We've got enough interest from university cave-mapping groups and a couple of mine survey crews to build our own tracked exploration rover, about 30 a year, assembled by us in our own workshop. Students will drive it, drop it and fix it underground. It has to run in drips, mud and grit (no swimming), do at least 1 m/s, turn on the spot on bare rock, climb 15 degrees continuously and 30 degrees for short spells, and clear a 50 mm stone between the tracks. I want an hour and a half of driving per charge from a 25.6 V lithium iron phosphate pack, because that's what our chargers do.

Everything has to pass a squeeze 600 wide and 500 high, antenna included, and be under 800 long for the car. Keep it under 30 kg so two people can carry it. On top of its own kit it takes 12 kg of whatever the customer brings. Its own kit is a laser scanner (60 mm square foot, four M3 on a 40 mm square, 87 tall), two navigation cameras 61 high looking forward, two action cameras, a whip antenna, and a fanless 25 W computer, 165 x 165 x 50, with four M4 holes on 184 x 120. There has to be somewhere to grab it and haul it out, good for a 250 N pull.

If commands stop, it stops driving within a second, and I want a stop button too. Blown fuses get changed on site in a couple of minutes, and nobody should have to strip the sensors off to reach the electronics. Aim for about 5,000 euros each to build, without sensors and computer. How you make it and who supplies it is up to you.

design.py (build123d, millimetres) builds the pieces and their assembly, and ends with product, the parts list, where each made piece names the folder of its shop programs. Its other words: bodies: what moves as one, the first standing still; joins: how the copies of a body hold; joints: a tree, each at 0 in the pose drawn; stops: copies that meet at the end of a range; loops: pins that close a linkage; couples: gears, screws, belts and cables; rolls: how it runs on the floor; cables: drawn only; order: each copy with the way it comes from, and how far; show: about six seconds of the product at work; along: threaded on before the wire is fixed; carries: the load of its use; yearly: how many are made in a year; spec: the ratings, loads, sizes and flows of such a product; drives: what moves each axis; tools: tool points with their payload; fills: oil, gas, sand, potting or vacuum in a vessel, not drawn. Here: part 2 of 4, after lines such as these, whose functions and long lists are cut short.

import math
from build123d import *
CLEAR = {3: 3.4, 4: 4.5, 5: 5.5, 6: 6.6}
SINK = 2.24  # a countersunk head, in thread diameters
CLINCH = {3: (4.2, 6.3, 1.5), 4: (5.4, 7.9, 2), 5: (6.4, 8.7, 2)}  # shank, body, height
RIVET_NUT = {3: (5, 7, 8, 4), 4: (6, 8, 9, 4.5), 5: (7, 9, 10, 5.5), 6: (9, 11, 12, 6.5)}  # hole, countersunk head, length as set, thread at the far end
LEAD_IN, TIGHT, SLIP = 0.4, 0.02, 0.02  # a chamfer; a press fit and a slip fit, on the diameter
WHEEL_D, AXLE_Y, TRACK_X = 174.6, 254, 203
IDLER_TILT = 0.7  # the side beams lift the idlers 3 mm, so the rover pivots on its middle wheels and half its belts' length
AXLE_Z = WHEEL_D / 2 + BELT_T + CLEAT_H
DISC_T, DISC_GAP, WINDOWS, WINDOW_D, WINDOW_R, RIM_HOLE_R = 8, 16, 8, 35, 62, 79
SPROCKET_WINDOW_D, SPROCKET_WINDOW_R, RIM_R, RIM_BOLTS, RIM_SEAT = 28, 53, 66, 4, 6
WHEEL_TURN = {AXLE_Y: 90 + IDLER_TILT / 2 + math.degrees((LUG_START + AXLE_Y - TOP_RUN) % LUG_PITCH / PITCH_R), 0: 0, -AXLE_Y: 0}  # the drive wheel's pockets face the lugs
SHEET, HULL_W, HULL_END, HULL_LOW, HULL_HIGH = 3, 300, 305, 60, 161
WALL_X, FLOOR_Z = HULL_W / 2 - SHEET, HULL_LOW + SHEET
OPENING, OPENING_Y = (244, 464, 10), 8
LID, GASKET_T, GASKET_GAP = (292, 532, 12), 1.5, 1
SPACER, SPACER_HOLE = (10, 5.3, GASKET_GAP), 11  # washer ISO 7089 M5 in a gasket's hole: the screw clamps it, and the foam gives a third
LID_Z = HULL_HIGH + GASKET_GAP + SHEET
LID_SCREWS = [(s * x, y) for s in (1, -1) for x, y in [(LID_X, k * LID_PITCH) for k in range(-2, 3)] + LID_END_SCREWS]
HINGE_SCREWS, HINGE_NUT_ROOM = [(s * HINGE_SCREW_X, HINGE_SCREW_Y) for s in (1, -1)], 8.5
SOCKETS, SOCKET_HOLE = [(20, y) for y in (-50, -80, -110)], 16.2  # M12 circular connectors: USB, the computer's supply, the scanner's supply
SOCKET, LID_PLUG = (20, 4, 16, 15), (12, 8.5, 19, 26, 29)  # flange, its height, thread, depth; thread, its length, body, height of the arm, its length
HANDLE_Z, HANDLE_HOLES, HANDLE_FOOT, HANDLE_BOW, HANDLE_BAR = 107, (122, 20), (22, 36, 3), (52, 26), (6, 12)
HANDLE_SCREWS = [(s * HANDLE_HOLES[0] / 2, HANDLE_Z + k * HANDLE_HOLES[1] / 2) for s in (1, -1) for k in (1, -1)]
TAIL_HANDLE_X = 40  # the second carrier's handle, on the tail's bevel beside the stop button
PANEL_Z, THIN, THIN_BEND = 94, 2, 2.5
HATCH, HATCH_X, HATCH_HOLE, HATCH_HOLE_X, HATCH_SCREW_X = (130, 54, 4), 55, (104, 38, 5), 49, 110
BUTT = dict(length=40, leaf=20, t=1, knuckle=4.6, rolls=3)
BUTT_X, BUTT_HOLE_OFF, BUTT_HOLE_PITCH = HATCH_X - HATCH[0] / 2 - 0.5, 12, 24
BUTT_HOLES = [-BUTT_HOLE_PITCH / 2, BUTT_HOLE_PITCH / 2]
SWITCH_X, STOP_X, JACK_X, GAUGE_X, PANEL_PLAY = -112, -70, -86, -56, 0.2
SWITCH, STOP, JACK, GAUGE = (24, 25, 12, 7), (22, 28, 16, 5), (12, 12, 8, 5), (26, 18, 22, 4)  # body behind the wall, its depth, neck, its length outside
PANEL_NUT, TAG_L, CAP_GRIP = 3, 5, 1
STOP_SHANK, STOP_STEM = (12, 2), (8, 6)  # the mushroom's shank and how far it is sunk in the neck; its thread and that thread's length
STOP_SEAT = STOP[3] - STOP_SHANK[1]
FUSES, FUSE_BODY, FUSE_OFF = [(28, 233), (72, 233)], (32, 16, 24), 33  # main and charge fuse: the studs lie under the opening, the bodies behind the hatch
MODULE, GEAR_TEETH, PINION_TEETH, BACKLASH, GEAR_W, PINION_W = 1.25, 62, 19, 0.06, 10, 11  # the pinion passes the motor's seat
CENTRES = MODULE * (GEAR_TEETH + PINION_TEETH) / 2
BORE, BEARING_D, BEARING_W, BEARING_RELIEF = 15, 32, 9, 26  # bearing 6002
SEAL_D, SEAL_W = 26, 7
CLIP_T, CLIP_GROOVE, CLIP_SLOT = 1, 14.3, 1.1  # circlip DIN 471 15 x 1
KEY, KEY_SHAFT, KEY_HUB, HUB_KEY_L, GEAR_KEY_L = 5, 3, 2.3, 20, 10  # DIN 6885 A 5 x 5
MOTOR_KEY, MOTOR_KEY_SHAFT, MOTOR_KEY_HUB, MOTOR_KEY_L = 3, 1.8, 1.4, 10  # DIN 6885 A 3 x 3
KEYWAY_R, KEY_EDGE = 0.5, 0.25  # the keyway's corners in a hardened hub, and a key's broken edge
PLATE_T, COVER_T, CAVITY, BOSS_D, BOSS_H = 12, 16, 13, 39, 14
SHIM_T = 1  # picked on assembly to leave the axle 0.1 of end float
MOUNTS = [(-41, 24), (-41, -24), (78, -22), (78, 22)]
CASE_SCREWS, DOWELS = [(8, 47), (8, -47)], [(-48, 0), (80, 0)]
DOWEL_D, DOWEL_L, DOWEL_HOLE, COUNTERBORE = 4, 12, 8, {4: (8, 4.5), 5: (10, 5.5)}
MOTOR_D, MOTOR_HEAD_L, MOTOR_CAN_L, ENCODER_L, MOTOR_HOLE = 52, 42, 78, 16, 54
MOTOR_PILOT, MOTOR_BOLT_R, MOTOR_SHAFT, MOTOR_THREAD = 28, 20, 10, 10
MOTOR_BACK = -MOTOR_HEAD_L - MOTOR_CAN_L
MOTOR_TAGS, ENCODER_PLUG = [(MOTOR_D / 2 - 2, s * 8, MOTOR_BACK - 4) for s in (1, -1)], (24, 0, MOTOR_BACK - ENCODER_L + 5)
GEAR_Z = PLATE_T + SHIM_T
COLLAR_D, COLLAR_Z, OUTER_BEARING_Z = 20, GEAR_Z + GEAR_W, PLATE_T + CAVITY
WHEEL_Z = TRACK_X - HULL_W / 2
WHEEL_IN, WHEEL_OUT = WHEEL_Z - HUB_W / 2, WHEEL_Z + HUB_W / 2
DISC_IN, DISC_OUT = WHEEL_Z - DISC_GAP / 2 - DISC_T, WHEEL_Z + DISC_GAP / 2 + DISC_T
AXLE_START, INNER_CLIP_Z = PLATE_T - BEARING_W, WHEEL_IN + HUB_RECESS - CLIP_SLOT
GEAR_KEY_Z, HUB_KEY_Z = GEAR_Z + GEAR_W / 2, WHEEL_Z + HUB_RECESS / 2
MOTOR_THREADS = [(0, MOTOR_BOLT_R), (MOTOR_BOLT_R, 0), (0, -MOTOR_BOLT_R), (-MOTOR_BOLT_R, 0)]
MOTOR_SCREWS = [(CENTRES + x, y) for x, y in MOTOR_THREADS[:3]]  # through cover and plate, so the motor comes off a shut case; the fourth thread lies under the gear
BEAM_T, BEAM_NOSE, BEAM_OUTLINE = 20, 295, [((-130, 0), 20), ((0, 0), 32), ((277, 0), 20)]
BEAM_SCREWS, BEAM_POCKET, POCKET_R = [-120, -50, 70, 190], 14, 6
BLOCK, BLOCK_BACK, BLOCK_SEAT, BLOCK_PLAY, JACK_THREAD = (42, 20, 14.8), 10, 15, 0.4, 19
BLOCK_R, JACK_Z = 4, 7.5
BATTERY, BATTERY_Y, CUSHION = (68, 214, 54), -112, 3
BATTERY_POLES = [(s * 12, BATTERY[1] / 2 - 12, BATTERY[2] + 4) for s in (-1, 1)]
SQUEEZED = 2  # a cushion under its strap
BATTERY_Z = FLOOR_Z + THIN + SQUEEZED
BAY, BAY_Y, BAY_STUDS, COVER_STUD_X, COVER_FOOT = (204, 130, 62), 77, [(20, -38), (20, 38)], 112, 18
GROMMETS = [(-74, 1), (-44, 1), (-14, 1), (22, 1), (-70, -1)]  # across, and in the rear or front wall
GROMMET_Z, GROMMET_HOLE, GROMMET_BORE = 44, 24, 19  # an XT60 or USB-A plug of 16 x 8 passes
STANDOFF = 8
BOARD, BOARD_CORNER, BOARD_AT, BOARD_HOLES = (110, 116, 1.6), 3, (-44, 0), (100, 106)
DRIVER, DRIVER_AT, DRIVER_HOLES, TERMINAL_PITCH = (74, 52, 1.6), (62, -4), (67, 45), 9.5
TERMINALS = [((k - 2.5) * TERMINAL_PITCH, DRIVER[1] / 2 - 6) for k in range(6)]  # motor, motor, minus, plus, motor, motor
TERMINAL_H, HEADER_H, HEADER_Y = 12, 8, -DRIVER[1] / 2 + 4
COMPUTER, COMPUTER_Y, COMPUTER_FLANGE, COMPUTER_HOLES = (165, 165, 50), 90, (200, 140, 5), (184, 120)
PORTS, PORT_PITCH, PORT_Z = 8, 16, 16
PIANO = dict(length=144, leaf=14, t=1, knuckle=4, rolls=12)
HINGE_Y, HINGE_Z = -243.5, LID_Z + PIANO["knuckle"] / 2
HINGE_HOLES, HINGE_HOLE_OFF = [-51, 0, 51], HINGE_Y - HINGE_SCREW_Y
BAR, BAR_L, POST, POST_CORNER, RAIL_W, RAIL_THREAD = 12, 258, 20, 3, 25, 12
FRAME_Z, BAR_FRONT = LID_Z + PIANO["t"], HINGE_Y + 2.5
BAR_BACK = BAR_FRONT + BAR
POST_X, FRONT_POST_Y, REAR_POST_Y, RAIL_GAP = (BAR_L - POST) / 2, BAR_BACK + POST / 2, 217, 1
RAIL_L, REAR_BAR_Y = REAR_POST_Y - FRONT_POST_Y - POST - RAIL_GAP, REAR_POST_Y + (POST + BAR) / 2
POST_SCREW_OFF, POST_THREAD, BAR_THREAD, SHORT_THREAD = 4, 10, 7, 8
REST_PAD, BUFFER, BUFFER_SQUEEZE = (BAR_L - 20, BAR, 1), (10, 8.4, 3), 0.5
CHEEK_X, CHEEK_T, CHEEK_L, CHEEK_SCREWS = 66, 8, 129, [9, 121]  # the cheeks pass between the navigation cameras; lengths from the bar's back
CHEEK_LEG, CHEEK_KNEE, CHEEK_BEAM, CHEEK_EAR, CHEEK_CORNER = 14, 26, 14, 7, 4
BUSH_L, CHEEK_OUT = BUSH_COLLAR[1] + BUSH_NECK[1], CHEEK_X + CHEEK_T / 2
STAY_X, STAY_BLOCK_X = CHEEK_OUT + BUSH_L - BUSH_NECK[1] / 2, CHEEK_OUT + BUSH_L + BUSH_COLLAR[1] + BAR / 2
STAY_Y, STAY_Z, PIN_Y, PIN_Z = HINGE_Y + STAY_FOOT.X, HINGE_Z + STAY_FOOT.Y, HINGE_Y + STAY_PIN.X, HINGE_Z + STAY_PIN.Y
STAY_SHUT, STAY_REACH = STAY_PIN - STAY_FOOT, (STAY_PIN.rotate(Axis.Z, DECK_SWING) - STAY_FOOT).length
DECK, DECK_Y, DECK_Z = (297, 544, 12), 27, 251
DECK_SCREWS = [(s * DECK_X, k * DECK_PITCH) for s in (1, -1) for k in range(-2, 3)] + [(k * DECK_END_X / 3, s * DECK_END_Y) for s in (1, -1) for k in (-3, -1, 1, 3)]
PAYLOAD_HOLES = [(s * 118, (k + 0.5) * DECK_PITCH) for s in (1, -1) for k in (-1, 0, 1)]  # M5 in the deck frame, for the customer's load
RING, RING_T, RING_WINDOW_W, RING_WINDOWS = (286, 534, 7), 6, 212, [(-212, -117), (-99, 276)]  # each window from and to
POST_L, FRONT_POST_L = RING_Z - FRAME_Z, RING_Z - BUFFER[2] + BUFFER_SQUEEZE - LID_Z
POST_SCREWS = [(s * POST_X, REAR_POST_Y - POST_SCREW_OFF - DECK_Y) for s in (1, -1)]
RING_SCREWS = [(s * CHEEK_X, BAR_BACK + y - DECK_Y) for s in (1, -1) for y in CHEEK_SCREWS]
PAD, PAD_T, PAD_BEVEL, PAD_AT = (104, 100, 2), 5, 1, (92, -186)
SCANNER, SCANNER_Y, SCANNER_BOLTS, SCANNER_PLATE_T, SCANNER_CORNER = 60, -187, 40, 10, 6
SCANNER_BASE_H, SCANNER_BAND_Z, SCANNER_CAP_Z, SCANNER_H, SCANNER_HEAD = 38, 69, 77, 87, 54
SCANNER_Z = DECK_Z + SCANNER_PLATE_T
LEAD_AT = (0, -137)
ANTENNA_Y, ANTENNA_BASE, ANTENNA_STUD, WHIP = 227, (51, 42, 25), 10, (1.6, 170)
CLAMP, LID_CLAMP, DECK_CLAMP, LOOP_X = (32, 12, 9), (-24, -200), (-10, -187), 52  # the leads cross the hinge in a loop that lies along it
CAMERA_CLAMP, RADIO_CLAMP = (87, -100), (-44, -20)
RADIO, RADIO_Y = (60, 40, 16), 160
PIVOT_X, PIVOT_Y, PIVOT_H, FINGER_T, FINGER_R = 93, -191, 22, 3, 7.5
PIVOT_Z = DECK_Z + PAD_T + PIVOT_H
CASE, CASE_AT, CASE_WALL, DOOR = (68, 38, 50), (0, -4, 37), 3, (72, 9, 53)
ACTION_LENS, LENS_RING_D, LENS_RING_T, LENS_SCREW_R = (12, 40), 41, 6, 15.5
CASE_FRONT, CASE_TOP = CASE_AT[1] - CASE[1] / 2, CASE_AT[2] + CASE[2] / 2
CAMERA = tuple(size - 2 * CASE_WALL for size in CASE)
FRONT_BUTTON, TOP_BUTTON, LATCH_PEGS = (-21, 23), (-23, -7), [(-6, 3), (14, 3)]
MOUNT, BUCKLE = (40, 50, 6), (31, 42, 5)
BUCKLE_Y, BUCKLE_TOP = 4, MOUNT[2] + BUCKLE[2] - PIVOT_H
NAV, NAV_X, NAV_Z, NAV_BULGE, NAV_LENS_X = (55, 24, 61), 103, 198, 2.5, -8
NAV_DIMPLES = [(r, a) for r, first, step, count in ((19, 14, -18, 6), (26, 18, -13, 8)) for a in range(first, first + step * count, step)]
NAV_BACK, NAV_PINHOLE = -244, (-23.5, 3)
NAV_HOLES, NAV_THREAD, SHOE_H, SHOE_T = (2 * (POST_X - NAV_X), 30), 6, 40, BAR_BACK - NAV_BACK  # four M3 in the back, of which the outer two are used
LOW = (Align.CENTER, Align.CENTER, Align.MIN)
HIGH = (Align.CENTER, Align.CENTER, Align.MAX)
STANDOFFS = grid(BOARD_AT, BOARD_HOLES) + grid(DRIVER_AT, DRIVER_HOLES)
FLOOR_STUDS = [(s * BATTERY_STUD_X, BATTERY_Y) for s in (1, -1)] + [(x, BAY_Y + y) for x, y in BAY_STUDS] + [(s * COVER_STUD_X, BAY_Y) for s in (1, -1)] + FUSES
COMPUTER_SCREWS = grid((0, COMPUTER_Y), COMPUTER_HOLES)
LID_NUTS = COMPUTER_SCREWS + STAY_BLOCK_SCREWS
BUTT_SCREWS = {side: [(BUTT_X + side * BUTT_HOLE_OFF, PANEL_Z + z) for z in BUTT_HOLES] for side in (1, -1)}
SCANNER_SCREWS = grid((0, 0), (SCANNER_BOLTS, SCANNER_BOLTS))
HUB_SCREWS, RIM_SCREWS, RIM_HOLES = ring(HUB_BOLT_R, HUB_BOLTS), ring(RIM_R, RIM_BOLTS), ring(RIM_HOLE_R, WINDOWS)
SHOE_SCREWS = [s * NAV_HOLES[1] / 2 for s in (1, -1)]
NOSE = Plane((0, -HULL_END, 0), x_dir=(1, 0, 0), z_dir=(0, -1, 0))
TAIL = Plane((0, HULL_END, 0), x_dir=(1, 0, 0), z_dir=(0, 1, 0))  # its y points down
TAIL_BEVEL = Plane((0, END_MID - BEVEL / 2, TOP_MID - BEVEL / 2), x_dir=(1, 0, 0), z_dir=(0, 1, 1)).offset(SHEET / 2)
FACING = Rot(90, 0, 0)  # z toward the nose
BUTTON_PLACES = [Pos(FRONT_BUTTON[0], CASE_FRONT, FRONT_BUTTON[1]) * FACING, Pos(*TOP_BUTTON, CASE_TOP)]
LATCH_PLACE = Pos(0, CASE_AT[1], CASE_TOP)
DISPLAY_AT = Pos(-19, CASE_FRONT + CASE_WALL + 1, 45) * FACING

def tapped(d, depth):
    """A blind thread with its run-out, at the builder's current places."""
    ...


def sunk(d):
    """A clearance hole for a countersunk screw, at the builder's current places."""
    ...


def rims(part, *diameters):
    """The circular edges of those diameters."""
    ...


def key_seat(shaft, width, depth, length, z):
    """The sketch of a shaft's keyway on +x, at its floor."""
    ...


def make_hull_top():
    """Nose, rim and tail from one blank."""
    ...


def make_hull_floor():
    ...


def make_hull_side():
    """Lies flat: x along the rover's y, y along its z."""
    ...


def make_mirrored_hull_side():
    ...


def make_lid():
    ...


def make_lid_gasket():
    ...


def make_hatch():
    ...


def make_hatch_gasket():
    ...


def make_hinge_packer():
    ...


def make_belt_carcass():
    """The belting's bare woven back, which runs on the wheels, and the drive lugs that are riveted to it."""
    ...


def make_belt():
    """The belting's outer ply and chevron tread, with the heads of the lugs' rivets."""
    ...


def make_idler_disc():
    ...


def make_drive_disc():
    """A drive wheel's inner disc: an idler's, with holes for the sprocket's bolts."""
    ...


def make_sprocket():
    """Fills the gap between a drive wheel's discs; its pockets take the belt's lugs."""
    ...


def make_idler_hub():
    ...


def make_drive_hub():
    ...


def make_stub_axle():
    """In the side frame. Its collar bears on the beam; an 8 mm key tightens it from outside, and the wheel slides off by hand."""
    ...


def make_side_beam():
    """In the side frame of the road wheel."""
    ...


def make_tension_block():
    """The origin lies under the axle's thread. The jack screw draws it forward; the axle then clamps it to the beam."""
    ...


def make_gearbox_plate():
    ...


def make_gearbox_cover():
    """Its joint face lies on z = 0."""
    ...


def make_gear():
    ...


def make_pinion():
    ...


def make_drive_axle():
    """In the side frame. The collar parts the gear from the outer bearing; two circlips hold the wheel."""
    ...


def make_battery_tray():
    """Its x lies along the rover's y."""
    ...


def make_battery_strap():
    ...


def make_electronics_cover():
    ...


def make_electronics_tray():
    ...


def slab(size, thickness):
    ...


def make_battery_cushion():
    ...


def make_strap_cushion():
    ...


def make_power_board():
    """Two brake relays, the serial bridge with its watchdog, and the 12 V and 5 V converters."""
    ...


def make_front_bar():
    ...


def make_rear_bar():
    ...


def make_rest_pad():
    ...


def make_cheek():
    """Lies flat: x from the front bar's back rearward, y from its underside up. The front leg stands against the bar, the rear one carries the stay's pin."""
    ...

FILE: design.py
def make_rear_post():
    with BuildPart() as post:
        add(slab((POST, POST, POST_CORNER), POST_L))
        with Locations(Location((0, 0, BAR / 2), (90, 0, 0))):
            Hole(4 / 2)
        with Locations((0, POST_SCREW_OFF, POST_L)):
            tapped(5, POST_THREAD)
    return post.part


def make_front_post():
    with BuildPart() as post:
        add(slab((POST, POST, POST_CORNER), FRONT_POST_L))
        with Locations(Location((0, -POST / 2, BAR / 2), (90, 0, 0))):
            sunk(4)
        with Locations(*[Location((0, 0, NAV_Z - LID_Z + z), (90, 0, 0)) for z in SHOE_SCREWS]):
            Hole(CLEAR[3] / 2)
    return post.part


def make_deck_frame():
    with BuildPart() as frame:
        with BuildSketch():
            RectangleRounded(*RING)
            for front, rear in RING_WINDOWS:
                with Locations((0, (front + rear) / 2 - DECK_Y)):
                    RectangleRounded(RING_WINDOW_W, rear - front, OPENING[2], mode=Mode.SUBTRACT)
            with Locations(*DECK_SCREWS):
                Circle(4 / 2, mode=Mode.SUBTRACT)
            with Locations(*PAYLOAD_HOLES):
                Circle(5 / 2, mode=Mode.SUBTRACT)
        extrude(amount=RING_T)
        with Locations(*[(x, y, RING_T) for x, y in POST_SCREWS]):
            sunk(5)
        with Locations(*[(x, y, RING_T) for x, y in RING_SCREWS]):
            sunk(4)
    return frame.part


def make_deck():
    with BuildPart() as deck:
        with BuildSketch():
            RectangleRounded(*DECK)
            with Locations(*PAYLOAD_HOLES):
                Circle(CLEAR[5] / 2, mode=Mode.SUBTRACT)
            with Locations((0, -DECK_Y)):
                for places, d in (([(x, SCANNER_Y + y) for x, y in SCANNER_SCREWS], CLEAR[3]), ([LEAD_AT], GROMMET_HOLE), ([(0, ANTENNA_Y)], ANTENNA_STUD + 0.5)):
                    with Locations(*places):
                        Circle(d / 2, mode=Mode.SUBTRACT)
        extrude(amount=SHEET)
        with Locations(*[(x, y, SHEET) for x, y in DECK_SCREWS]):
            sunk(4)
    return deck.part


def make_camera_pad():
    with BuildPart() as pad:
        add(slab(PAD, PAD_T))
        chamfer(pad.edges().group_by(Axis.Z)[-1], PAD_BEVEL)
    return pad.part


def make_scanner_plate():
    """Lifts the scanner and leads its heat into the deck."""
    with BuildPart() as plate:
        add(slab((SCANNER, SCANNER, SCANNER_CORNER), SCANNER_PLATE_T))
        with Locations(*SCANNER_SCREWS):
            Hole(CLEAR[3] / 2)
    return plate.part


def make_camera_shoe():
    """Stands between the post and the navigation camera; two screws pass through it."""
    with BuildPart() as shoe:
        Box(POST, SHOE_H, SHOE_T, align=LOW)
        with Locations(*[(0, y) for y in SHOE_SCREWS]):
            Hole(CLEAR[3] / 2)
    return shoe.part


# Standard parts

def make_screw(standard, d, length):
    with BuildPart() as screw:
        Cylinder(d / 2, length, align=HIGH)
        chamfer(screw.edges().sort_by(Axis.Z)[0], 0.1 * d)
        if standard in ("ISO10642", "ISO7046"):
            Cone(d / 2, SINK * d / 2, (SINK - 1) * d / 2, align=HIGH)
            top, key, deep = 0, {3: 2, 4: 2.5, 5: 3}[d], 0.44 * d
        elif standard == "ISO4762":
            Cylinder({3: 5.5, 4: 7, 5: 8.5, 6: 10}[d] / 2, d, align=LOW)
            chamfer(screw.edges().sort_by(Axis.Z)[-1], 0.09 * d)
            top, key, deep = d, {3: 2.5, 4: 3, 5: 4, 6: 5}[d], 0.55 * d
        elif standard == "ISO7045":
            top, deep = 0.8 * d, 0.5 * d
            Cylinder(0.93 * d, top, align=LOW)
            fillet(screw.edges().sort_by(Axis.Z)[-1], 0.4 * d)
        else:
            top, key, deep, r = 0.55 * d, {3: 2, 4: 2.5}[d], 0.33 * d, 0.95 * d
            with BuildSketch(Plane.XZ):
                with BuildLine():
                    Polyline((0.39 * d, top), (0, top), (0, 0), (r, 0), (r, 0.15 * top))
                    RadiusArc((r, 0.15 * top), (0.39 * d, top), -r)
                make_face()
            revolve(axis=Axis.Z)
        with BuildSketch(Plane.XY.offset(top)):
            if standard in ("ISO7045", "ISO7046"):
                with PolarLocations(0, 2, angular_range=180):
                    Rectangle(d, d / 4)  # cross recess
            else:
                RegularPolygon(key / 2, 6, major_radius=False)
        extrude(amount=-deep, mode=Mode.SUBTRACT)
    return screw.part


def make_tube(outside, bore, height):
    with BuildPart() as tube:
        Cylinder(outside / 2, height, align=LOW)
        Hole(bore / 2)
    return tube.part


def make_bearing_ring(outside, bore, fitted):
    """The edges of the diameter that is fitted are broken."""
    with BuildPart() as race:
        add(make_tube(outside, bore, BEARING_W))
        chamfer(rims(race, fitted), 0.3)
    return race.part


def make_nut(d, flats, height):
    with BuildPart() as nut:
        with BuildSketch():
            RegularPolygon(flats / 2, 6, major_radius=False)
            Circle(d / 2, mode=Mode.SUBTRACT)
        extrude(amount=height)
    return nut.part


def make_lock_nut():
    with BuildPart() as nut:
        add(make_nut(4, 7, 3.2))
        add(make_tube(6.4, 4, 5))
    return nut.part


def make_dome_nut():
    with BuildPart() as nut:
        add(make_nut(5, 8, 4))
        Cylinder(7.6 / 2, 10, align=LOW)
        fillet(nut.edges().sort_by(Axis.Z)[-1], 3.6)
        Hole(5 / 2, 7)
    return nut.part


def make_clinch_nut(d):
    shank, body, height = CLINCH[d]
    with BuildPart() as nut:
        Cylinder(body / 2, height, align=LOW)
        Cylinder(shank / 2, 0.9, align=HIGH)
        Hole(d / 2)
    return nut.part


def make_rivet_nut(d):
    """As set: the head lies flush at z = 0, and the neck has folded to a collar behind the wall."""
    hole, head, length, threaded = RIVET_NUT[d]
    with BuildPart() as nut:
        Cylinder(hole / 2, length, align=HIGH)
        Cone(hole / 2, head / 2, (head - hole) / 2, align=HIGH)
        with Locations((0, 0, -SHEET)):
            Cylinder(1.35 * hole / 2, 1, align=HIGH)
        CounterBoreHole(d / 2, (d + hole) / 4, length - threaded)
    return nut.part


def make_buffer():
    with BuildPart() as buffer:
        Cone(BUFFER[1] / 2, BUFFER[0] / 2, BUFFER[2], align=HIGH)
    return buffer.part


def make_pin(d, length):
    with BuildPart() as pin:
        Cylinder(d / 2, length, align=LOW)
        chamfer(pin.edges().filter_by(GeomType.CIRCLE), LEAD_IN)
    return pin.part


def make_stud(d, length):
    with BuildPart() as stud:
        Cylinder(d / 2, length, align=LOW)
        chamfer(stud.edges().sort_by(Axis.Z)[-1], 0.12 * d)
    return stud.part


def make_key(width, length):
    with BuildPart() as key:
        with BuildSketch():
            SlotOverall(length, width)
        extrude(amount=width)
        chamfer(key.edges().group_by(Axis.Z)[-1], KEY_EDGE)
    return key.part


def make_circlip():
    inner = CLIP_GROOVE / 2
    with BuildPart() as clip:
        with BuildSketch():
            with Locations((0, 0.44)):
                Circle(inner + 1.76)
            with Locations((-3.35, -8.2), (3.35, -8.2)):
                Circle(1.8)
            Circle(inner, mode=Mode.SUBTRACT)
            Rectangle(3.3, 2 * inner, align=(Align.CENTER, Align.MAX), mode=Mode.SUBTRACT)
            with Locations((-3.4, -8.4), (3.4, -8.4)):
                Circle(0.85, mode=Mode.SUBTRACT)  # for the pliers
        extrude(amount=CLIP_T)
    return clip.part


def make_shaft_seal():
    """The air side lies on z = 0."""
    r, out = BORE / 2, SEAL_D / 2
    with BuildPart() as seal:
        with BuildSketch(Plane.XZ):
            Polygon((out - 0.4, 0), (out, 0.7), (out, SEAL_W - 0.7), (out - 0.4, SEAL_W), (out - 1.5, SEAL_W), (out - 1.5, 2), (r + 2.1, 2), (r + 2.5, 6.2), (r + 1.6, 6.6), (r, 5), (r + 1.4, 2), (r + 1.5, 0), align=None)
        revolve(axis=Axis.Z)
    return seal.part


def make_grommet(panel):
    with BuildPart() as grommet:
        with Locations((0, 0, 1), (0, 0, -panel - 1)):
            Cylinder(GROMMET_HOLE / 2 + 1.5, 2)
        fillet(grommet.edges().filter_by(GeomType.CIRCLE), 0.8)
        Cylinder(GROMMET_HOLE / 2, panel, align=HIGH)
        Hole(GROMMET_BORE / 2)
    return grommet.part


def make_lid_socket():
    """Its contacts and their coding are left out"""
    flange, height, neck, depth = SOCKET
    with BuildPart() as socket:
        Cylinder(flange / 2, height, align=LOW)
        chamfer(socket.edges().sort_by(Axis.Z)[-1], LEAD_IN)
        Cylinder(neck / 2, depth, align=HIGH)
        with Locations((0, 0, height)):
            Hole(LID_PLUG[0] / 2, LID_PLUG[1] + 1)
    return socket.part


def make_lid_plug():
    """Its ring bears on z = 0; the lead leaves toward -x."""
    neck, reach, body, bend, arm = LID_PLUG
    with BuildPart() as plug:
        Cylinder(body / 2, bend - reach + body / 2, align=LOW)
        fillet(plug.edges().sort_by(Axis.Z)[-1], 3)
        Cylinder(SOCKET[0] / 2, 5.5, align=LOW)
        Cylinder(neck / 2, reach, align=HIGH)
        with Locations(Location((0, 0, bend - reach), (0, -90, 0))):
            Cylinder(neck / 2 + 1, arm, align=LOW)
    return plug.part


def make_thumb_screw(length):
    with BuildPart() as screw:
        with Locations((0, 0, 11.5)):
            Cylinder(20 / 2, 4, align=HIGH)
            with PolarLocations(20 / 2, 24):
                Box(0.7, 0.7, 4, rotation=(0, 0, 45), align=HIGH, mode=Mode.SUBTRACT)
        Cylinder(10 / 2, 7.5, align=LOW)
        Cylinder(5 / 2, length, align=HIGH)
    return screw.part


def make_leaf(side, holes, off, length, leaf, t, knuckle, rolls, sunk_holes=False):
    """One leaf of a hinge that lies open on z = 0, its pin along x. The leaf at -y carries the pin."""
    roll = length / rolls
    with BuildPart() as part:
        with Locations((0, side * leaf / 2, t / 2)):
            Box(length, leaf, t)
        with Locations(Location((0, 0, knuckle / 2), (0, 90, 0))):
            Cylinder(knuckle / 2, length)
        with Locations(*[((k + 0.5) * roll - length / 2, side * 0.15, knuckle / 2) for k in range(side < 0, rolls, 2)]):
            Box(roll + 0.2, knuckle + 0.3, knuckle + 0.1, mode=Mode.SUBTRACT)
        with Locations(Location((0, 0, knuckle / 2), (0, 90, 0))):
            Cylinder(knuckle / 2 - t + 0.03 * (side > 0), length, mode=Mode.SUBTRACT if side > 0 else Mode.ADD)
        with Locations(*[Location((x, side * off, 0), (180, 0, 0)) for x in holes]):
            sunk(3) if sunk_holes else Hole(CLEAR[3] / 2)
    return part.part


def make_handle():
    """Stands on z = 0, the bow along x."""
    with BuildPart() as handle:
        with BuildLine(Plane.XZ) as bow:
            EllipticalCenterArc((0, 1), HANDLE_BOW[0], HANDLE_BOW[1] - 1, start_angle=0, arc_size=180)
        with BuildSketch(Plane.XY.offset(1)):
            with Locations((HANDLE_BOW[0], 0)):
                RectangleRounded(*HANDLE_BAR, 2.5)
        sweep(path=bow.line)
        with BuildSketch():
            with GridLocations(HANDLE_HOLES[0] - 4, 0, 2, 1):
                RectangleRounded(*HANDLE_FOOT[:2], 2)
        extrude(amount=HANDLE_FOOT[2])
        with Locations(*[(x, z - HANDLE_Z, HANDLE_FOOT[2]) for x, z in HANDLE_SCREWS]):
            sunk(4)
    return handle.part


# Electric units


def make_gearmotor():
    """The flange lies on z = 0: planetary head, motor, encoder."""
    with BuildPart() as motor:
        Cylinder(MOTOR_D / 2, -MOTOR_BACK, align=HIGH)
        chamfer(motor.edges().filter_by(GeomType.CIRCLE), 1)
        with BuildSketch(*[Plane.XY.offset(z) for z in (-10, -MOTOR_HEAD_L + 6, -MOTOR_HEAD_L, MOTOR_BACK + 12)]):
            Circle(MOTOR_D / 2 + 1)
            Circle(MOTOR_D / 2 - 0.5, mode=Mode.SUBTRACT)
        extrude(amount=0.6, mode=Mode.SUBTRACT)  # joints of flange, ring gear, can and brush cap
        Cylinder((MOTOR_PILOT - 0.04) / 2, 3, align=LOW)
        with Locations((0, 0, MOTOR_BACK)):
            Cylinder(38 / 2, ENCODER_L, align=HIGH)
        with Locations((ENCODER_PLUG[0], 0, ENCODER_PLUG[2])):
            Box(8, 14, 5, align=(Align.MAX, Align.CENTER, Align.CENTER))
        with Locations(*MOTOR_TAGS):
            Box(0.8, 6.3, 12)
        with Locations(*MOTOR_THREADS):
            Hole(4 / 2, MOTOR_THREAD)
        Hole(12.1 / 2, 15)
    return motor.part


def make_motor_shaft():
    with BuildPart() as shaft:
        with Locations((0, 0, GEAR_Z)):
            Cylinder(12 / 2, GEAR_Z + 14.8, align=HIGH)
            Cylinder((MOTOR_SHAFT - SLIP) / 2, PINION_W, align=LOW)
        extrude(key_seat(MOTOR_SHAFT, MOTOR_KEY, MOTOR_KEY_SHAFT, MOTOR_KEY_L, GEAR_Z + PINION_W / 2), amount=MOTOR_KEY, mode=Mode.SUBTRACT)
    return shaft.part


def make_battery():
    with BuildPart() as battery:
        Box(*BATTERY, align=LOW)
        fillet(battery.edges(), 4)
        with Locations(*BATTERY_POLES):
            Box(10, 12, 5, align=HIGH)
    return battery.part


def make_driver_board():
    with BuildPart() as board:
        add(slab((*DRIVER[:2], 3), DRIVER[2]))
        with GridLocations(*DRIVER_HOLES, 2, 2):
            Hole(3.2 / 2)
    return board.part


def make_driver_sink():
    with BuildPart() as sink:
        Box(56, 24, 14, align=LOW)
        with Locations((0, 0, 3)), GridLocations(5, 0, 11, 1):
            Box(3, 24, 11, align=LOW, mode=Mode.SUBTRACT)
    return sink.part


def make_driver_terminals():
    with BuildPart() as strip:
        Box(6 * TERMINAL_PITCH, 11, TERMINAL_H, align=LOW)
        with Locations(*[(x, 0, TERMINAL_H) for x, _ in TERMINALS]):
            Box(7.5, 11, 4, align=HIGH, mode=Mode.SUBTRACT)
            with Locations((0, 0, -4)):
                Cylinder(3, 2, align=LOW)
    return strip.part


def make_driver_header():
    with BuildPart() as header:
        Box(50, 5, HEADER_H, align=LOW)
    return header.part


def make_computer():
    """A closed case on a flanged base."""
    with BuildPart() as computer:
        add(slab((*COMPUTER[:2], 20), COMPUTER[2]))
        fillet(computer.edges().group_by(Axis.Z)[-1], 2)
        add(slab(COMPUTER_FLANGE, SHEET))
        with GridLocations(*COMPUTER_HOLES, 2, 2):
            Hole(CLEAR[4] / 2)
        with Locations((0, -COMPUTER[1] / 2, PORT_Z)), GridLocations(PORT_PITCH, 0, PORTS, 1):
            Box(12, 4, 7, mode=Mode.SUBTRACT)  # sockets
        with Locations((0, 0, COMPUTER[2])), GridLocations(8, 0, 15, 1):
            Box(5, COMPUTER[1], 8, align=HIGH, mode=Mode.SUBTRACT)  # cooling fins
    return computer.part


def make_radio():
    with BuildPart() as radio:
        add(slab((*RADIO[:2], 4), RADIO[2]))
        with Locations(Location((0, RADIO[1] / 2, RADIO[2] / 2), (90, 0, 0))):
            Cylinder(3, 14)  # aerial socket
    return radio.part


def panel_part(body, depth, neck, reach):
    """A round unit that goes into its hole from inside, ready wired, and takes its nut outside. The wall's outer face lies on z = 0."""
    with BuildPart() as unit:
        with Locations((0, 0, -SHEET)):
            Cylinder(neck / 2, SHEET + reach, align=LOW)
            chamfer(unit.edges().sort_by(Axis.Z)[-1], LEAD_IN)
            Cylinder(body / 2, depth, align=HIGH)
        with Locations((0, 0, -SHEET - depth)), GridLocations(body / 2, 0, 2, 1):
            Box(0.8, body / 4, TAG_L, align=HIGH)
    return unit.part


def make_main_switch():
    with BuildPart() as switch:
        add(panel_part(*SWITCH))
        Cylinder(2.5, SWITCH[3] + 15, align=LOW)  # the lever, upright
    return switch.part


def make_switch_boot():
    """A rubber hood, moulded on to the switch's nut."""
    with BuildPart() as boot:
        add(make_nut(SWITCH[2], 17, SWITCH[3] + 1))
        with Locations((0, 0, SWITCH[3] + 1)):
            Cone(7.5, 4, 16, align=LOW)
            fillet(boot.edges().sort_by(Axis.Z)[-1], 2)
            Hole(2.6, 14.5)
    return boot.part


def make_charge_jack():
    with BuildPart() as jack:
        add(panel_part(*JACK))
        with Locations((0, 0, JACK[3])):
            Hole(5.7 / 2, 9)
            Cylinder(1, 9, align=HIGH)
    return jack.part


def make_jack_cap():
    with BuildPart() as cap:
        Cylinder(JACK[0] / 2, JACK[3] - PANEL_NUT + 2, align=LOW)
        fillet(cap.edges().sort_by(Axis.Z)[-1], 1)
        Hole((JACK[2] - CAP_GRIP) / 2, JACK[3] - PANEL_NUT)
    return cap.part


def make_gauge():
    with BuildPart() as gauge:
        add(panel_part(*GAUGE))
        with Locations((0, 0, GAUGE[3])), GridLocations(2.4, 0, 8, 1):
            Box(1.6, 6, 1, mode=Mode.SUBTRACT)  # eight lamps
    return gauge.part


def make_stop_button():
    with BuildPart() as button:
        add(panel_part(*STOP))
        with Locations((0, 0, STOP[3])):
            CounterBoreHole(STOP_STEM[0] / 2, (STOP_SHANK[0] + PANEL_PLAY) / 2, STOP_SHANK[1], STOP_SHANK[1] + STOP_STEM[1] + 2)
    return button.part


def make_stop_head():
    """Screws into the switch's plunger. The plunger and its stroke are left out"""
    with BuildPart() as head:
        with Locations((0, 0, 13)):
            Cylinder(30 / 2, 14, align=LOW)
        fillet(head.edges().sort_by(Axis.Z)[-1], 7)
        with Locations((0, 0, STOP_SEAT)):
            Cylinder(STOP_SHANK[0] / 2, 12, align=LOW)
            Cylinder(STOP_STEM[0] / 2, STOP_STEM[1], align=HIGH)
    return head.part


def make_fuse_holder():
    """The origin lies in its tab's hole."""
    with BuildPart() as holder:
        with Locations((0, FUSE_OFF / 2 - 3)):
            Box(14, FUSE_OFF + 8, THIN, align=LOW)
        with Locations((0, FUSE_OFF)):
            Box(*FUSE_BODY, align=LOW)
            with Locations((0, 0, FUSE_BODY[2])):
                Box(20, 6, 7, align=LOW)  # the blade fuse
        Hole(CLEAR[4] / 2)
    return holder.part


# Sensors

def make_scanner_base():
    with BuildPart() as base:
        add(slab((SCANNER, SCANNER, SCANNER_CORNER), SCANNER_BASE_H))
        chamfer(base.edges().group_by(Axis.Z)[-1], 3)
        with Locations((0, 0, SCANNER_BASE_H)):
            with GridLocations(SCANNER - 13, SCANNER - 13, 2, 2):
                Hole(2.5, 4)  # sunk case screws
            Cylinder(5, 14, align=LOW)  # spindle
        with Locations(*SCANNER_SCREWS):
            Hole(3 / 2, 9)
        with Locations(Location((0, SCANNER / 2, 14), (90, 0, 0))):
            Cylinder(4, 6)  # cable outlet
    return base.part


def make_scanner_window():
    height = SCANNER_BAND_Z + 4 - SCANNER_BASE_H
    with BuildPart() as window:
        Cone(27, 25, height, align=LOW)
        Cone(25, 23, height, align=LOW, mode=Mode.SUBTRACT)
    return window.part


def make_scanner_rotor():
    """A cup round the spindle, cut off at 45 degrees by its mirror."""
    with BuildPart() as rotor:
        Cylinder(20, 33, align=LOW)
        split(bisect_by=Plane((0, 0, 25), z_dir=(0, -1, 1)), keep=Keep.BOTTOM)
        Hole(5.05, 14)
    return rotor.part


def scanner_head():
    """A rounded square with bowed sides and a lobe at each corner screw."""
    with BuildSketch() as head:
        RectangleRounded(SCANNER_HEAD - 3, SCANNER_HEAD - 3, 10)
        Circle(SCANNER_HEAD / 2 + 0.5)
        add(scanner_lobes())
    return head.sketch


def scanner_lobes():
    with BuildSketch() as lobes:
        RectangleRounded(SCANNER_HEAD, SCANNER_HEAD, 10)
        Rectangle(SCANNER_HEAD, 24, mode=Mode.SUBTRACT)
        Rectangle(24, SCANNER_HEAD, mode=Mode.SUBTRACT)
    return lobes.sketch


def make_scanner_band():
    with BuildPart() as band:
        extrude(Pos(0, 0, 4) * scanner_head(), amount=SCANNER_CAP_Z - SCANNER_BAND_Z - 4)
        extrude(scanner_lobes(), amount=4)
        Cylinder(25.3, 4, align=LOW, mode=Mode.SUBTRACT)
        Hole(23)
    return band.part


def make_scanner_cap():
    height = SCANNER_H - SCANNER_CAP_Z
    with BuildPart() as cap:
        extrude(scanner_head(), amount=height - 3)
        with BuildSketch(Plane.XY.offset(height - 3)):
            RectangleRounded(SCANNER_HEAD - 3.4, SCANNER_HEAD - 3.4, 11)
        extrude(amount=3, taper=45)
        with Locations((0, 0, height)), GridLocations(41, 41, 2, 2):
            Hole(3.2, 5)  # sunk cap screws
        with BuildSketch(Plane.XY.offset(height)):
            RectangleRounded(28, 34, 3)
        extrude(amount=-0.4, mode=Mode.SUBTRACT)  # the label's recess
        with Locations(Location((SCANNER_HEAD / 2, 0, 3.5), (0, 90, 0))):
            Hole(1.5, 2)  # status lamp
    return cap.part


def make_antenna_base():
    with BuildPart() as base:
        Cone(ANTENNA_BASE[0] / 2, ANTENNA_BASE[1] / 2, ANTENNA_BASE[2], align=LOW)
        fillet(base.edges().sort_by(Axis.Z)[-1], 1.5)
        Cylinder(ANTENNA_STUD / 2, 12, align=HIGH)
        with Locations((0, 0, ANTENNA_BASE[2])):
            Hole(WHIP[0] / 2, 10)
    return base.part


def make_whip():
    with BuildPart() as whip:
        Cylinder(WHIP[0] / 2, WHIP[1], align=LOW)
        Cylinder(WHIP[0] / 2, 10, align=HIGH)
        with Locations((0, 0, WHIP[1])):
            Cylinder(1.8, 6, align=HIGH)  # guard on the tip
    return whip.part


def fingers(places, reach):
    """Fingers round the pivot that run up or down by reach, in the current builder."""
    for x in places:
        with Locations(Location((x, 0, 0), (0, 90, 0))):
            Cylinder(FINGER_R, FINGER_T)
        with Locations((x, 0, reach / 2)):
            Box(FINGER_T, 2 * FINGER_R, abs(reach))


def make_action_case():
    with BuildPart() as case:
        with Locations(CASE_AT):
            Box(*CASE)
        fillet(case.edges(), 5)
        with BuildSketch(Plane.XZ.offset(-CASE_AT[1] - CASE[1] / 2 + 4)):
            with Locations((0, CASE_AT[2])):
                RectangleRounded(DOOR[0], DOOR[2], 7)
        extrude(amount=-DOOR[1])
        fillet(case.edges().group_by(Axis.Y)[-1], 2.5)
        with Locations(CASE_AT):
            Box(*CAMERA, mode=Mode.SUBTRACT)
        with Locations(Pos(ACTION_LENS[0], CASE_FRONT, ACTION_LENS[1]) * FACING):
            Hole(20 / 2, CASE_WALL + 1)  # lens port
            with PolarLocations(LENS_SCREW_R, 6):
                Hole(1.6 / 2, CASE_WALL + 1)
        with Locations(*BUTTON_PLACES, *[LATCH_PLACE * Pos(*peg) for peg in LATCH_PEGS]):
            Hole(4 / 2, CASE_WALL + 0.5)
        with Locations((0, CASE_AT[1], CASE_AT[2] - CASE[2] / 2 + 1)), GridLocations(48, 0, 2, 1):
            Box(FINGER_T, CASE[1] - 6, 5, align=HIGH)  # ribs that carry the door's hinge
        fingers((-FINGER_T, FINGER_T), CASE_AT[2] - CASE[2] / 2 + 1)
        with Locations(Rot(0, 90, 0)):
            Hole(5.2 / 2, 10)
    return case.part


def make_action_camera():
    with BuildPart() as camera:
        with Locations(CASE_AT):
            Box(*CAMERA)
        fillet(camera.edges(), 2)
        with Locations(*[(CAMERA[0] / 2, CASE_AT[1] - 5, CASE_AT[2] + k * 14) for k in (-1, 0, 1)]):
            Box(2, 4, 6, mode=Mode.SUBTRACT)  # sockets
        with Locations(DISPLAY_AT):
            add(make_display(), mode=Mode.SUBTRACT)
            with Locations((-2, 10.5, 1)):
                Hole(1.2, 0.5)  # recording lamp
    return camera.part


def make_display():
    return slab((13, 16, 1), 1)


def make_lens_ring():
    with BuildPart() as lens_ring:
        Cylinder(LENS_RING_D / 2, LENS_RING_T, align=LOW)
        chamfer(lens_ring.edges().sort_by(Axis.Z)[-1], 1.5)
        Hole(23 / 2)
        Hole(26 / 2, 1)  # clamps the lens' flange
        with Locations((0, 0, LENS_RING_T)), PolarLocations(LENS_SCREW_R, 6):
            CounterBoreHole(2.2 / 2, 3.4 / 2, 1.5)
    return lens_ring.part


def make_dome(d, height):
    with BuildPart() as dome:
        with BuildSketch(Plane.XZ):
            with BuildLine():
                Polyline((0, height + d / 8), (0, 0), (d / 2, 0), (d / 2, height))
                TangentArc((0, height + d / 8), (d / 2, height), tangent=(1, 0))
            make_face()
        revolve(axis=Axis.Z)
    return dome.part


def make_action_lens():
    with BuildPart() as lens:
        add(make_dome(23, 4))
        Cylinder(26 / 2, 1, align=LOW)
    return lens.part


def make_ring_screw():
    with BuildPart() as screw:
        add(make_dome(3.2, 1))
        Cylinder(2 / 2, 7, align=HIGH)
    return screw.part


def make_button():
    with BuildPart() as button:
        add(make_dome(9, 5))
        Cylinder(4 / 2, CASE_WALL, align=HIGH)
    return button.part


def make_cable_clamp():
    """A bridge on an adhesive foot."""
    with BuildPart() as clamp:
        Box(*CLAMP, align=LOW)
        fillet(clamp.edges().filter_by(Axis.Y).group_by(Axis.Z)[-1], 2)
        with Locations((0, 0, 1.5)):
            Box(CLAMP[0] - 4, CLAMP[1], CLAMP[2] - 3, align=LOW, mode=Mode.SUBTRACT)
    return clamp.part


def make_latch():
    """Lies on the case's top and hooks over the door."""
    with BuildPart() as latch:
        with Locations((6, -4, 0)):
            add(slab((42, 22, 6), 4))
        with Locations((0, 14.5, 1.5)):
            Box(56, 15, 5, align=LOW)
        with Locations((0, 7, 0)):
            Box(56, 6, 5, align=LOW)
        with Locations((6, -6, 4)), GridLocations(0, 5, 1, 3):
            Box(36, 2, 2, mode=Mode.SUBTRACT)  # grip ribs
        with Locations((4, 3, 3)), GridLocations(19, 0, 2, 1):
            Box(4, 9, 5, align=LOW)  # bearings of the bail
        with Locations(*LATCH_PEGS):
            Cylinder(4 / 2, CASE_WALL, align=HIGH)
    return latch.part


def make_mount():
    with BuildPart() as mount:
        add(slab((*MOUNT[:2], 12), MOUNT[2]))
        fillet(mount.edges().group_by(Axis.Z)[-1], 2)
    return mount.part


def make_buckle():
    with BuildPart() as buckle:
        with Locations((0, BUCKLE_Y, BUCKLE_TOP - BUCKLE[2])):
            add(slab((*BUCKLE[:2], 6), BUCKLE[2]))
        fingers((-2 * FINGER_T, 0, 2 * FINGER_T), BUCKLE_TOP)
        with Locations(Rot(0, 90, 0)):
            Hole(5.2 / 2, 10)
    return buckle.part


def make_pivot_screw():
    with BuildPart() as screw:
        Cylinder(5 / 2, 5 * FINGER_T + 5, align=HIGH)
        Cylinder(9 / 2, 24, align=LOW)
        with BuildSketch(Plane.XY.offset(22)) as knob:
            Circle(9.5)
            with PolarLocations(12, 3):
                Circle(5.5, mode=Mode.SUBTRACT)
            fillet(knob.vertices(), 1.5)
        extrude(amount=13)
    return screw.part


def make_nav_camera():
    """Lies on its back; a barrel outline with a round boss on the face."""
    w, h = NAV[0] / 2, NAV[2] / 2
    with BuildPart() as camera:
        with BuildSketch() as outline:
            with BuildLine():
                for s in (1, -1):
                    ThreePointArc((s * w, -s * h), (s * (w + NAV_BULGE), 0), (s * w, s * h))
                    Line((s * w, s * h), (-s * w, s * h))
            make_face()
            fillet(outline.vertices(), 3)
        extrude(amount=NAV[1])
        fillet(camera.edges().filter_by(Plane.XY), 1.5)
        with Locations((0, 0, 8)):
            Box(2 * NAV[0], 2 * NAV[2], 0.4, mode=Mode.SUBTRACT)  # seam of the two shells
            Box(NAV[0] - 1, NAV[2] - 3, 0.4)
        with Locations((0, 0, NAV[1])):
            Cone(27.5, 25.5, 0.8, align=LOW)
            with Locations(*[Pos(NAV_LENS_X, 0, 0.8) * Rot(0, 0, a) * Pos(r, 0) for r, a in NAV_DIMPLES]):
                Box(2.4, 1.1, 3, mode=Mode.SUBTRACT)
            with Locations(NAV_PINHOLE):
                Hole(1, 2)  # lamp
        with GridLocations(*NAV_HOLES, 2, 2):
            Hole(3 / 2, NAV_THREAD)
    return camera.part


def make_nav_bezel():
    with BuildPart() as bezel:
        Cone(13.5, 11.5, 7, align=LOW)
        chamfer(bezel.edges().sort_by(Axis.Z)[-1], 1)
        with Locations((0, 0, 2)), PolarLocations(14.6, 10):
            Cylinder(3, 5, align=LOW, mode=Mode.SUBTRACT)  # finger flutes
        with Locations((0, 0, 7)):
            CounterSinkHole(5, 6.5, 4, 90)
    return bezel.part


# Places

SIDES, FLIP, UPRIGHT = (1, -1), Rot(180, 0, 0), Rot(0, 0, -90)
WHEELS = [(s, y) for y in (AXLE_Y, 0, -AXLE_Y) for s in SIDES]
DRIVEN, FREE = WHEELS[:2], WHEELS[2:]
BAY_AT = Pos(0, BAY_Y, FLOOR_Z)
BOARDS_Z = FLOOR_Z + THIN + STANDOFF
DRIVER_PLACE = Pos(DRIVER_AT[0], BAY_Y + DRIVER_AT[1], BOARDS_Z + DRIVER[2])
HINGE_PLACE, SCANNER_PLACE = Pos(0, HINGE_Y, LID_Z), Pos(0, SCANNER_Y, SCANNER_Z)
SWITCH_PLACE, STOP_PLACE = (TAIL_BEVEL.location * Pos(x, 0, 0) for x in (SWITCH_X, STOP_X))
HANDLES = [NOSE.location * Pos(0, HANDLE_Z), TAIL_BEVEL.location * Pos(TAIL_HANDLE_X, 0)]
PIVOTS = [Pos(s * PIVOT_X, PIVOT_Y, PIVOT_Z) for s in SIDES]
LENSES = [pivot * Pos(ACTION_LENS[0], CASE_FRONT, ACTION_LENS[1]) * FACING for pivot in PIVOTS]
SHOES = [Pos(s * POST_X, BAR_BACK, NAV_Z) * FACING for s in SIDES]

BUSHES = [Location((s * x, y, z), (0, s * turn, 0)) for x, y, z, turn in ((STAY_BLOCK_X - BAR / 2, STAY_Y, STAY_Z, -90), (CHEEK_OUT, PIN_Y, PIN_Z, 90)) for s in SIDES]
STAY_TURN = Rot(0, 0, math.degrees(math.atan2(STAY_SHUT.Y, STAY_SHUT.X)))
NAVS = [Pos(s * NAV_X, NAV_BACK, NAV_Z) * FACING for s in SIDES]
SOCKET_PLACES = [Pos(*place, LID_Z) for place in SOCKETS]
PLUG_PLACES = [place * Pos(0, 0, SOCKET[1]) for place in SOCKET_PLACES]
LID_CLAMPS = [Pos(*LID_CLAMP, LID_Z) * UPRIGHT] + [Pos(s * CAMERA_CLAMP[0], CAMERA_CLAMP[1], LID_Z) for s in SIDES]
DECK_CLAMPS = [Pos(*DECK_CLAMP, DECK_Z - SHEET) * UPRIGHT * FLIP, Pos(*RADIO_CLAMP, DECK_Z - SHEET) * FLIP]


def side(s, y):
    """The side frame on the left (1) or right (-1) wall. Those of the road wheel and the idler tilt with their beam."""
    return Pos(0, 0, AXLE_Z) * Rot(-IDLER_TILT * (y <= 0), 0, 0) * Plane((s * HULL_W / 2, y, 0), x_dir=(0, -1, 0), z_dir=(s, 0, 0)).location


def wheel(s, y):
    return side(s, y) * Rot(0, 0, -s * WHEEL_TURN[y])


def rotor(s):
    return side(s, AXLE_Y) * Pos(CENTRES, 0, 0) * Rot(0, 0, s * WHEEL_TURN[AXLE_Y] * GEAR_TEETH / PINION_TEETH)


def on_sides(y, places, z, turn=Rot()):
    return [side(s, y) * Pos(*place, z) * turn for s in SIDES for place in places]


def on_wheels(wheels, places, *faces):
    return [wheel(*w) * Pos(*place, z) * (FLIP if z < WHEEL_Z else Rot()) for w in wheels for z in faces for place in places]


def level(places, z, turn=Rot(), y=0):
    return [Pos(place[0], place[1] + y, z) * turn for place in places]


def tail(x, z=PANEL_Z, out=0):
    return TAIL.location * Pos(x, -z, out)


def key_place(shaft, depth, z):
    return Plane((shaft / 2 - depth, 0, z), x_dir=(0, 0, 1), z_dir=(1, 0, 0)).location


def at(places, piece):
    return [place * piece for place in places]


BEARINGS = [side(*w) * Pos(0, 0, z) for w in WHEELS for z in ((AXLE_START, OUTER_BEARING_Z) if w in DRIVEN else (WHEEL_IN, WHEEL_OUT - BEARING_W))]
CLIPS = [wheel(*w) * Pos(0, 0, WHEEL_OUT + 0.05) for w in WHEELS] + [wheel(*w) * Pos(0, 0, INNER_CLIP_Z + 0.05) for w in DRIVEN]
M3_NUTS = level(HINGE_SCREWS, LID_Z - SHEET, FLIP) + [tail(x, z, GASKET_GAP) * FLIP for x, z in BUTT_SCREWS[1]]
M4_NUTS = level(LID_SCREWS, HULL_HIGH - SHEET, FLIP) + level(LID_NUTS, LID_Z - SHEET, FLIP)
GROMMET_PLACES = [BAY_AT * Location((x, wall * BAY[1] / 2, GROMMET_Z), (90 * wall, 0, 0)) for x, wall in GROMMETS]

if __name__ == "__main__":
    assembly = Compound(children=[
        Pos() * make_hull_top(),  # Hull top-1
        Pos() * make_hull_floor(),  # Hull floor-1
        Plane.YZ.offset(WALL_X).location * make_hull_side(),  # Hull side-1
        Plane.YZ.offset(-WALL_X - SHEET).location * make_mirrored_hull_side(),  # Mirrored hull side-1
        *at([tail(x, z) for x, z in BUTT_SCREWS[-1]], make_rivet_nut(3)),  # Rivet nut M3
        *at([handle * Pos(x, z - HANDLE_Z) for handle in HANDLES for x, z in HANDLE_SCREWS], make_rivet_nut(4)),  # Rivet nut M4
        *at(on_sides(AXLE_Y, MOUNTS, 0) + [tail(HATCH_SCREW_X)], make_rivet_nut(5)),  # Rivet nut M5
        *at(on_sides(0, [(x, 0) for x in BEAM_SCREWS], 0), make_rivet_nut(6)),  # Rivet nut M6
        *at(M3_NUTS, make_clinch_nut(3)),  # Clinch nut M3
        *at(M4_NUTS, make_clinch_nut(4)),  # Clinch nut M4
        Pos(0, REAR_BAR_Y, LID_Z - SHEET) * FLIP * make_clinch_nut(5),  # Clinch nut M5-1
        *at(level(FLOOR_STUDS, HULL_LOW), make_stud(4, 16)),  # Floor stud
        *at(level(FLOOR_STUDS[:2], FLOOR_Z + 2 * THIN) + level(FLOOR_STUDS[2:], FLOOR_Z + THIN), make_lock_nut()),  # Lock nut
        *at(HANDLES, make_handle()),  # Handle
        *at([handle * Pos(x, z - HANDLE_Z, HANDLE_FOOT[2]) for handle in HANDLES for x, z in HANDLE_SCREWS], make_screw("ISO7046", 4, 12)),  # Handle screw
        Pos(0, 0, HULL_HIGH) * make_lid_gasket(),  # Lid gasket-1
        *at(level(LID_SCREWS, HULL_HIGH) + [tail(HATCH_SCREW_X)], make_tube(*SPACER)),  # Gasket spacer
        Pos(0, 0, LID_Z - SHEET) * make_lid(),  # Lid-1
        *at(level(LID_SCREWS, LID_Z), make_screw("ISO10642", 4, 10)),  # Lid screw
        SOCKET_PLACES[0] * make_lid_socket(),  # USB socket-1
        SOCKET_PLACES[1] * make_lid_socket(),  # Computer socket-1
        SOCKET_PLACES[2] * make_lid_socket(),  # Scanner socket-1
        *at([place * Pos(0, 0, -SHEET) * FLIP for place in SOCKET_PLACES], make_nut(SOCKET[2], 19, PANEL_NUT)),  # Socket nut
        PLUG_PLACES[0] * make_lid_plug(),  # USB plug-1
        PLUG_PLACES[1] * make_lid_plug(),  # Computer plug-1
        PLUG_PLACES[2] * make_lid_plug(),  # Scanner plug-1

        tail(HATCH_X) * make_hatch_gasket(),  # Hatch gasket-1
        tail(HATCH_X, out=GASKET_GAP) * make_hatch(),  # Hatch-1
        tail(BUTT_X - BUTT_HOLE_OFF) * make_hinge_packer(),  # Hinge packer-1
        tail(BUTT_X, out=SHEET) * UPRIGHT * make_leaf(-1, BUTT_HOLES, BUTT_HOLE_OFF, **BUTT),  # Hatch hinge fixed leaf-1
        tail(BUTT_X, out=SHEET) * UPRIGHT * make_leaf(1, BUTT_HOLES, BUTT_HOLE_OFF, **BUTT),  # Hatch hinge moving leaf-1
        *at([tail(x, z, SHEET + BUTT["t"]) for x, z in BUTT_SCREWS[-1]], make_screw("ISO7380", 3, 12)),  # Packer screw
        *at([tail(x, z, SHEET + BUTT["t"]) for x, z in BUTT_SCREWS[1]], make_screw("ISO7380", 3, 6)),  # Hatch screw
        tail(HATCH_SCREW_X, out=SHEET) * make_thumb_screw(12),  # Hatch thumb screw-1
        SWITCH_PLACE * make_main_switch(),  # Main switch-1
        SWITCH_PLACE * make_switch_boot(),  # Switch boot-1
        tail(JACK_X) * make_charge_jack(),  # Charge jack-1
        tail(JACK_X) * make_nut(JACK[2], 11, PANEL_NUT),  # Jack nut-1
        tail(JACK_X, out=PANEL_NUT) * make_jack_cap(),  # Jack cap-1
        tail(GAUGE_X) * make_gauge(),  # Battery gauge-1
        tail(GAUGE_X) * make_nut(GAUGE[2], 25, PANEL_NUT),  # Gauge nut-1
        STOP_PLACE * make_stop_button(),  # Stop button-1
        STOP_PLACE * make_stop_head(),  # Stop button head-1
        STOP_PLACE * make_nut(STOP[2], 19, PANEL_NUT),  # Stop button nut-1
        Pos(*FUSES[0], FLOOR_Z) * make_fuse_holder(),  # Fuse holder-1
        Pos(*FUSES[1], FLOOR_Z) * make_fuse_holder(),  # Charge fuse holder-1

        *at(on_sides(AXLE_Y, [(0, 0)], 0), make_gearbox_plate()),  # Gearbox plate
        *at(on_sides(AXLE_Y, [(0, 0)], PLATE_T), make_gearbox_cover()),  # Gearbox cover
        *at(on_sides(AXLE_Y, DOWELS, PLATE_T - DOWEL_L / 2), make_pin(DOWEL_D, DOWEL_L)),  # Case dowel
        *at(on_sides(AXLE_Y, CASE_SCREWS, PLATE_T + COVER_T - COUNTERBORE[5][1]), make_screw("ISO4762", 5, 16)),  # Case screw
        *at(on_sides(AXLE_Y, MOUNTS, PLATE_T + COVER_T - COUNTERBORE[5][1]), make_screw("ISO4762", 5, 35)),  # Gearbox screw
        *at(on_sides(AXLE_Y, [(CENTRES, 0)], 0), make_gearmotor()),  # Gearmotor
        *at(on_sides(AXLE_Y, MOTOR_SCREWS, PLATE_T + COVER_T - COUNTERBORE[4][1]), make_screw("ISO4762", 4, 30)),  # Motor screw
        *at([rotor(s) for s in SIDES], make_motor_shaft()),  # Motor shaft
        *at([rotor(s) * key_place(MOTOR_SHAFT, MOTOR_KEY_SHAFT, GEAR_Z + PINION_W / 2) for s in SIDES], make_key(MOTOR_KEY, MOTOR_KEY_L)),  # Pinion key
        *at([rotor(s) * Pos(0, 0, GEAR_Z) for s in SIDES], make_pinion()),  # Pinion
        *at([wheel(*w) for w in DRIVEN], make_drive_axle()),  # Drive axle
        *at([wheel(*w) * key_place(BORE, KEY_SHAFT, GEAR_KEY_Z) for w in DRIVEN], make_key(KEY, GEAR_KEY_L)),  # Gear key
        *at([wheel(*w) * key_place(BORE, KEY_SHAFT, HUB_KEY_Z) for w in DRIVEN], make_key(KEY, HUB_KEY_L)),  # Hub key
        *at([wheel(*w) * Pos(0, 0, GEAR_Z) for w in DRIVEN], make_gear()),  # Gear
        *at([wheel(*w) * Pos(0, 0, PLATE_T) for w in DRIVEN], make_tube(COLLAR_D + 1, BORE, SHIM_T)),  # Shim
        *at(on_sides(AXLE_Y, [(0, 0)], PLATE_T + COVER_T + BOSS_H, FLIP), make_shaft_seal()),  # Shaft seal
        *at(BEARINGS, make_bearing_ring(20.4, BORE, BORE)),  # Bearing inner ring
        *at(BEARINGS, make_bearing_ring(BEARING_D, 21.1, BEARING_D)),  # Bearing outer ring
        *at(CLIPS, make_circlip()),  # Circlip

        *at(on_sides(0, [(0, 0)], 0), make_side_beam()),  # Side beam
        *at(on_sides(0, [(x, 0) for x in BEAM_SCREWS], BEAM_T - BEAM_POCKET), make_screw("ISO4762", 6, 20)),  # Beam screw
        *at(on_sides(-AXLE_Y, [(0, 0)], BLOCK_SEAT - BLOCK[2]), make_tension_block()),  # Tension block
        *at(on_sides(0, [(BEAM_NOSE, 0)], JACK_Z, Rot(0, 90, 0)), make_screw("ISO4762", 5, 20)),  # Jack screw
        *at([side(*w) for w in FREE], make_stub_axle()),  # Stub axle
        *at([wheel(*w) * Pos(0, 0, WHEEL_Z) for w in DRIVEN], make_drive_hub()),  # Drive hub
        *at([wheel(*w) * Pos(0, 0, WHEEL_Z) for w in FREE], make_idler_hub()),  # Idler hub
        *at([wheel(*w) * Pos(0, 0, DISC_IN) for w in DRIVEN], make_drive_disc()),  # Drive disc
        *at([wheel(*w) * Pos(0, 0, z) for wheels, z in ((WHEELS, DISC_OUT - DISC_T), (FREE, DISC_IN)) for w in wheels], make_idler_disc()),  # Idler disc
        *at([wheel(*w) * Pos(0, 0, DISC_IN + DISC_T) for w in DRIVEN], make_sprocket()),  # Sprocket
        *at(on_wheels(WHEELS, HUB_SCREWS, DISC_IN, DISC_OUT), make_screw("ISO7380", 4, 14)),  # Hub screw
        *at(on_wheels(DRIVEN, RIM_SCREWS, DISC_OUT - DISC_T - RIM_SEAT), make_screw("ISO4762", 4, 25)),  # Rim screw
        *at(on_wheels(DRIVEN, RIM_SCREWS, DISC_IN), make_lock_nut()),  # Rim nut
        *at([Pos(s * TRACK_X, 0, AXLE_Z) for s in SIDES], make_belt()),  # Belt
        *at([Pos(s * TRACK_X, 0, AXLE_Z) for s in SIDES], make_belt_carcass()),  # Belt carcass

        Pos(0, BATTERY_Y, FLOOR_Z) * UPRIGHT * make_battery_tray(),  # Battery tray-1
        Pos(0, BATTERY_Y, FLOOR_Z + THIN) * make_battery_cushion(),  # Battery cushion-1
        Pos(0, BATTERY_Y, BATTERY_Z) * make_battery(),  # Battery-1
        Pos(0, BATTERY_Y, BATTERY_Z + BATTERY[2] + SQUEEZED - CUSHION) * make_strap_cushion(),  # Strap cushion-1
        Pos(0, BATTERY_Y, FLOOR_Z + THIN) * make_battery_strap(),  # Battery strap-1
        BAY_AT * make_electronics_tray(),  # Electronics tray-1
        *at(GROMMET_PLACES, make_grommet(THIN)),  # Tray grommet
        *at(level(STANDOFFS, FLOOR_Z, y=BAY_Y), make_tube(CLINCH[3][0], 3, THIN + STANDOFF)),  # Standoff
        Pos(BOARD_AT[0], BAY_Y + BOARD_AT[1], BOARDS_Z) * make_power_board(),  # Power board-1
        DRIVER_PLACE * Pos(0, 0, -DRIVER[2]) * make_driver_board(),  # Motor driver-1
        DRIVER_PLACE * Pos(0, -2, 0) * make_driver_sink(),  # Driver heat sink-1
        DRIVER_PLACE * Pos(0, TERMINALS[0][1], 0) * make_driver_terminals(),  # Driver terminals-1
        DRIVER_PLACE * Pos(0, HEADER_Y, 0) * make_driver_header(),  # Driver header-1
        *at(level(STANDOFFS, BOARDS_Z + BOARD[2], y=BAY_Y), make_screw("ISO7380", 3, 6)),  # Board screw
        BAY_AT * make_electronics_cover(),  # Electronics cover-1
        Pos(0, COMPUTER_Y, LID_Z) * make_computer(),  # Computer-1
        *at(level(COMPUTER_SCREWS, LID_Z + SHEET), make_screw("ISO7380", 4, 10)),  # Computer screw

        HINGE_PLACE * make_leaf(-1, HINGE_HOLES + [x for x, _ in HINGE_SCREWS], HINGE_HOLE_OFF, **PIANO),  # Deck hinge fixed leaf-1
        HINGE_PLACE * make_leaf(1, HINGE_HOLES, HINGE_HOLE_OFF, sunk_holes=True, **PIANO),  # Deck hinge moving leaf-1
        *at(level(HINGE_SCREWS, FRAME_Z), make_screw("ISO7045", 3, 6)),  # Hinge screw
        *at(level([(x, HINGE_Y + HINGE_HOLE_OFF) for x in HINGE_HOLES], LID_Z, FLIP), make_screw("ISO10642", 3, 6)),  # Leaf screw
        Pos(0, BAR_FRONT + BAR / 2, FRAME_Z) * make_front_bar(),  # Front bar-1
        Pos(0, REAR_BAR_Y, FRAME_Z) * Rot(0, 0, 180) * make_rear_bar(),  # Rear bar-1
        Pos(0, REAR_BAR_Y, LID_Z) * make_rest_pad(),  # Rest pad-1
        Pos(0, REAR_BAR_Y, FRAME_Z + BAR) * make_thumb_screw(20),  # Deck thumb screw-1
        *at([Plane.YZ.offset(s * CHEEK_X - CHEEK_T / 2).location * Pos(BAR_BACK, FRAME_Z) for s in SIDES], make_cheek()),  # Cheek
        *at([Location((s * CHEEK_X, BAR_BACK + CHEEK_LEG, FRAME_Z + BAR / 2), (-90, 0, 0)) for s in SIDES], make_screw("ISO4762", 4, 20)),  # Bar screw
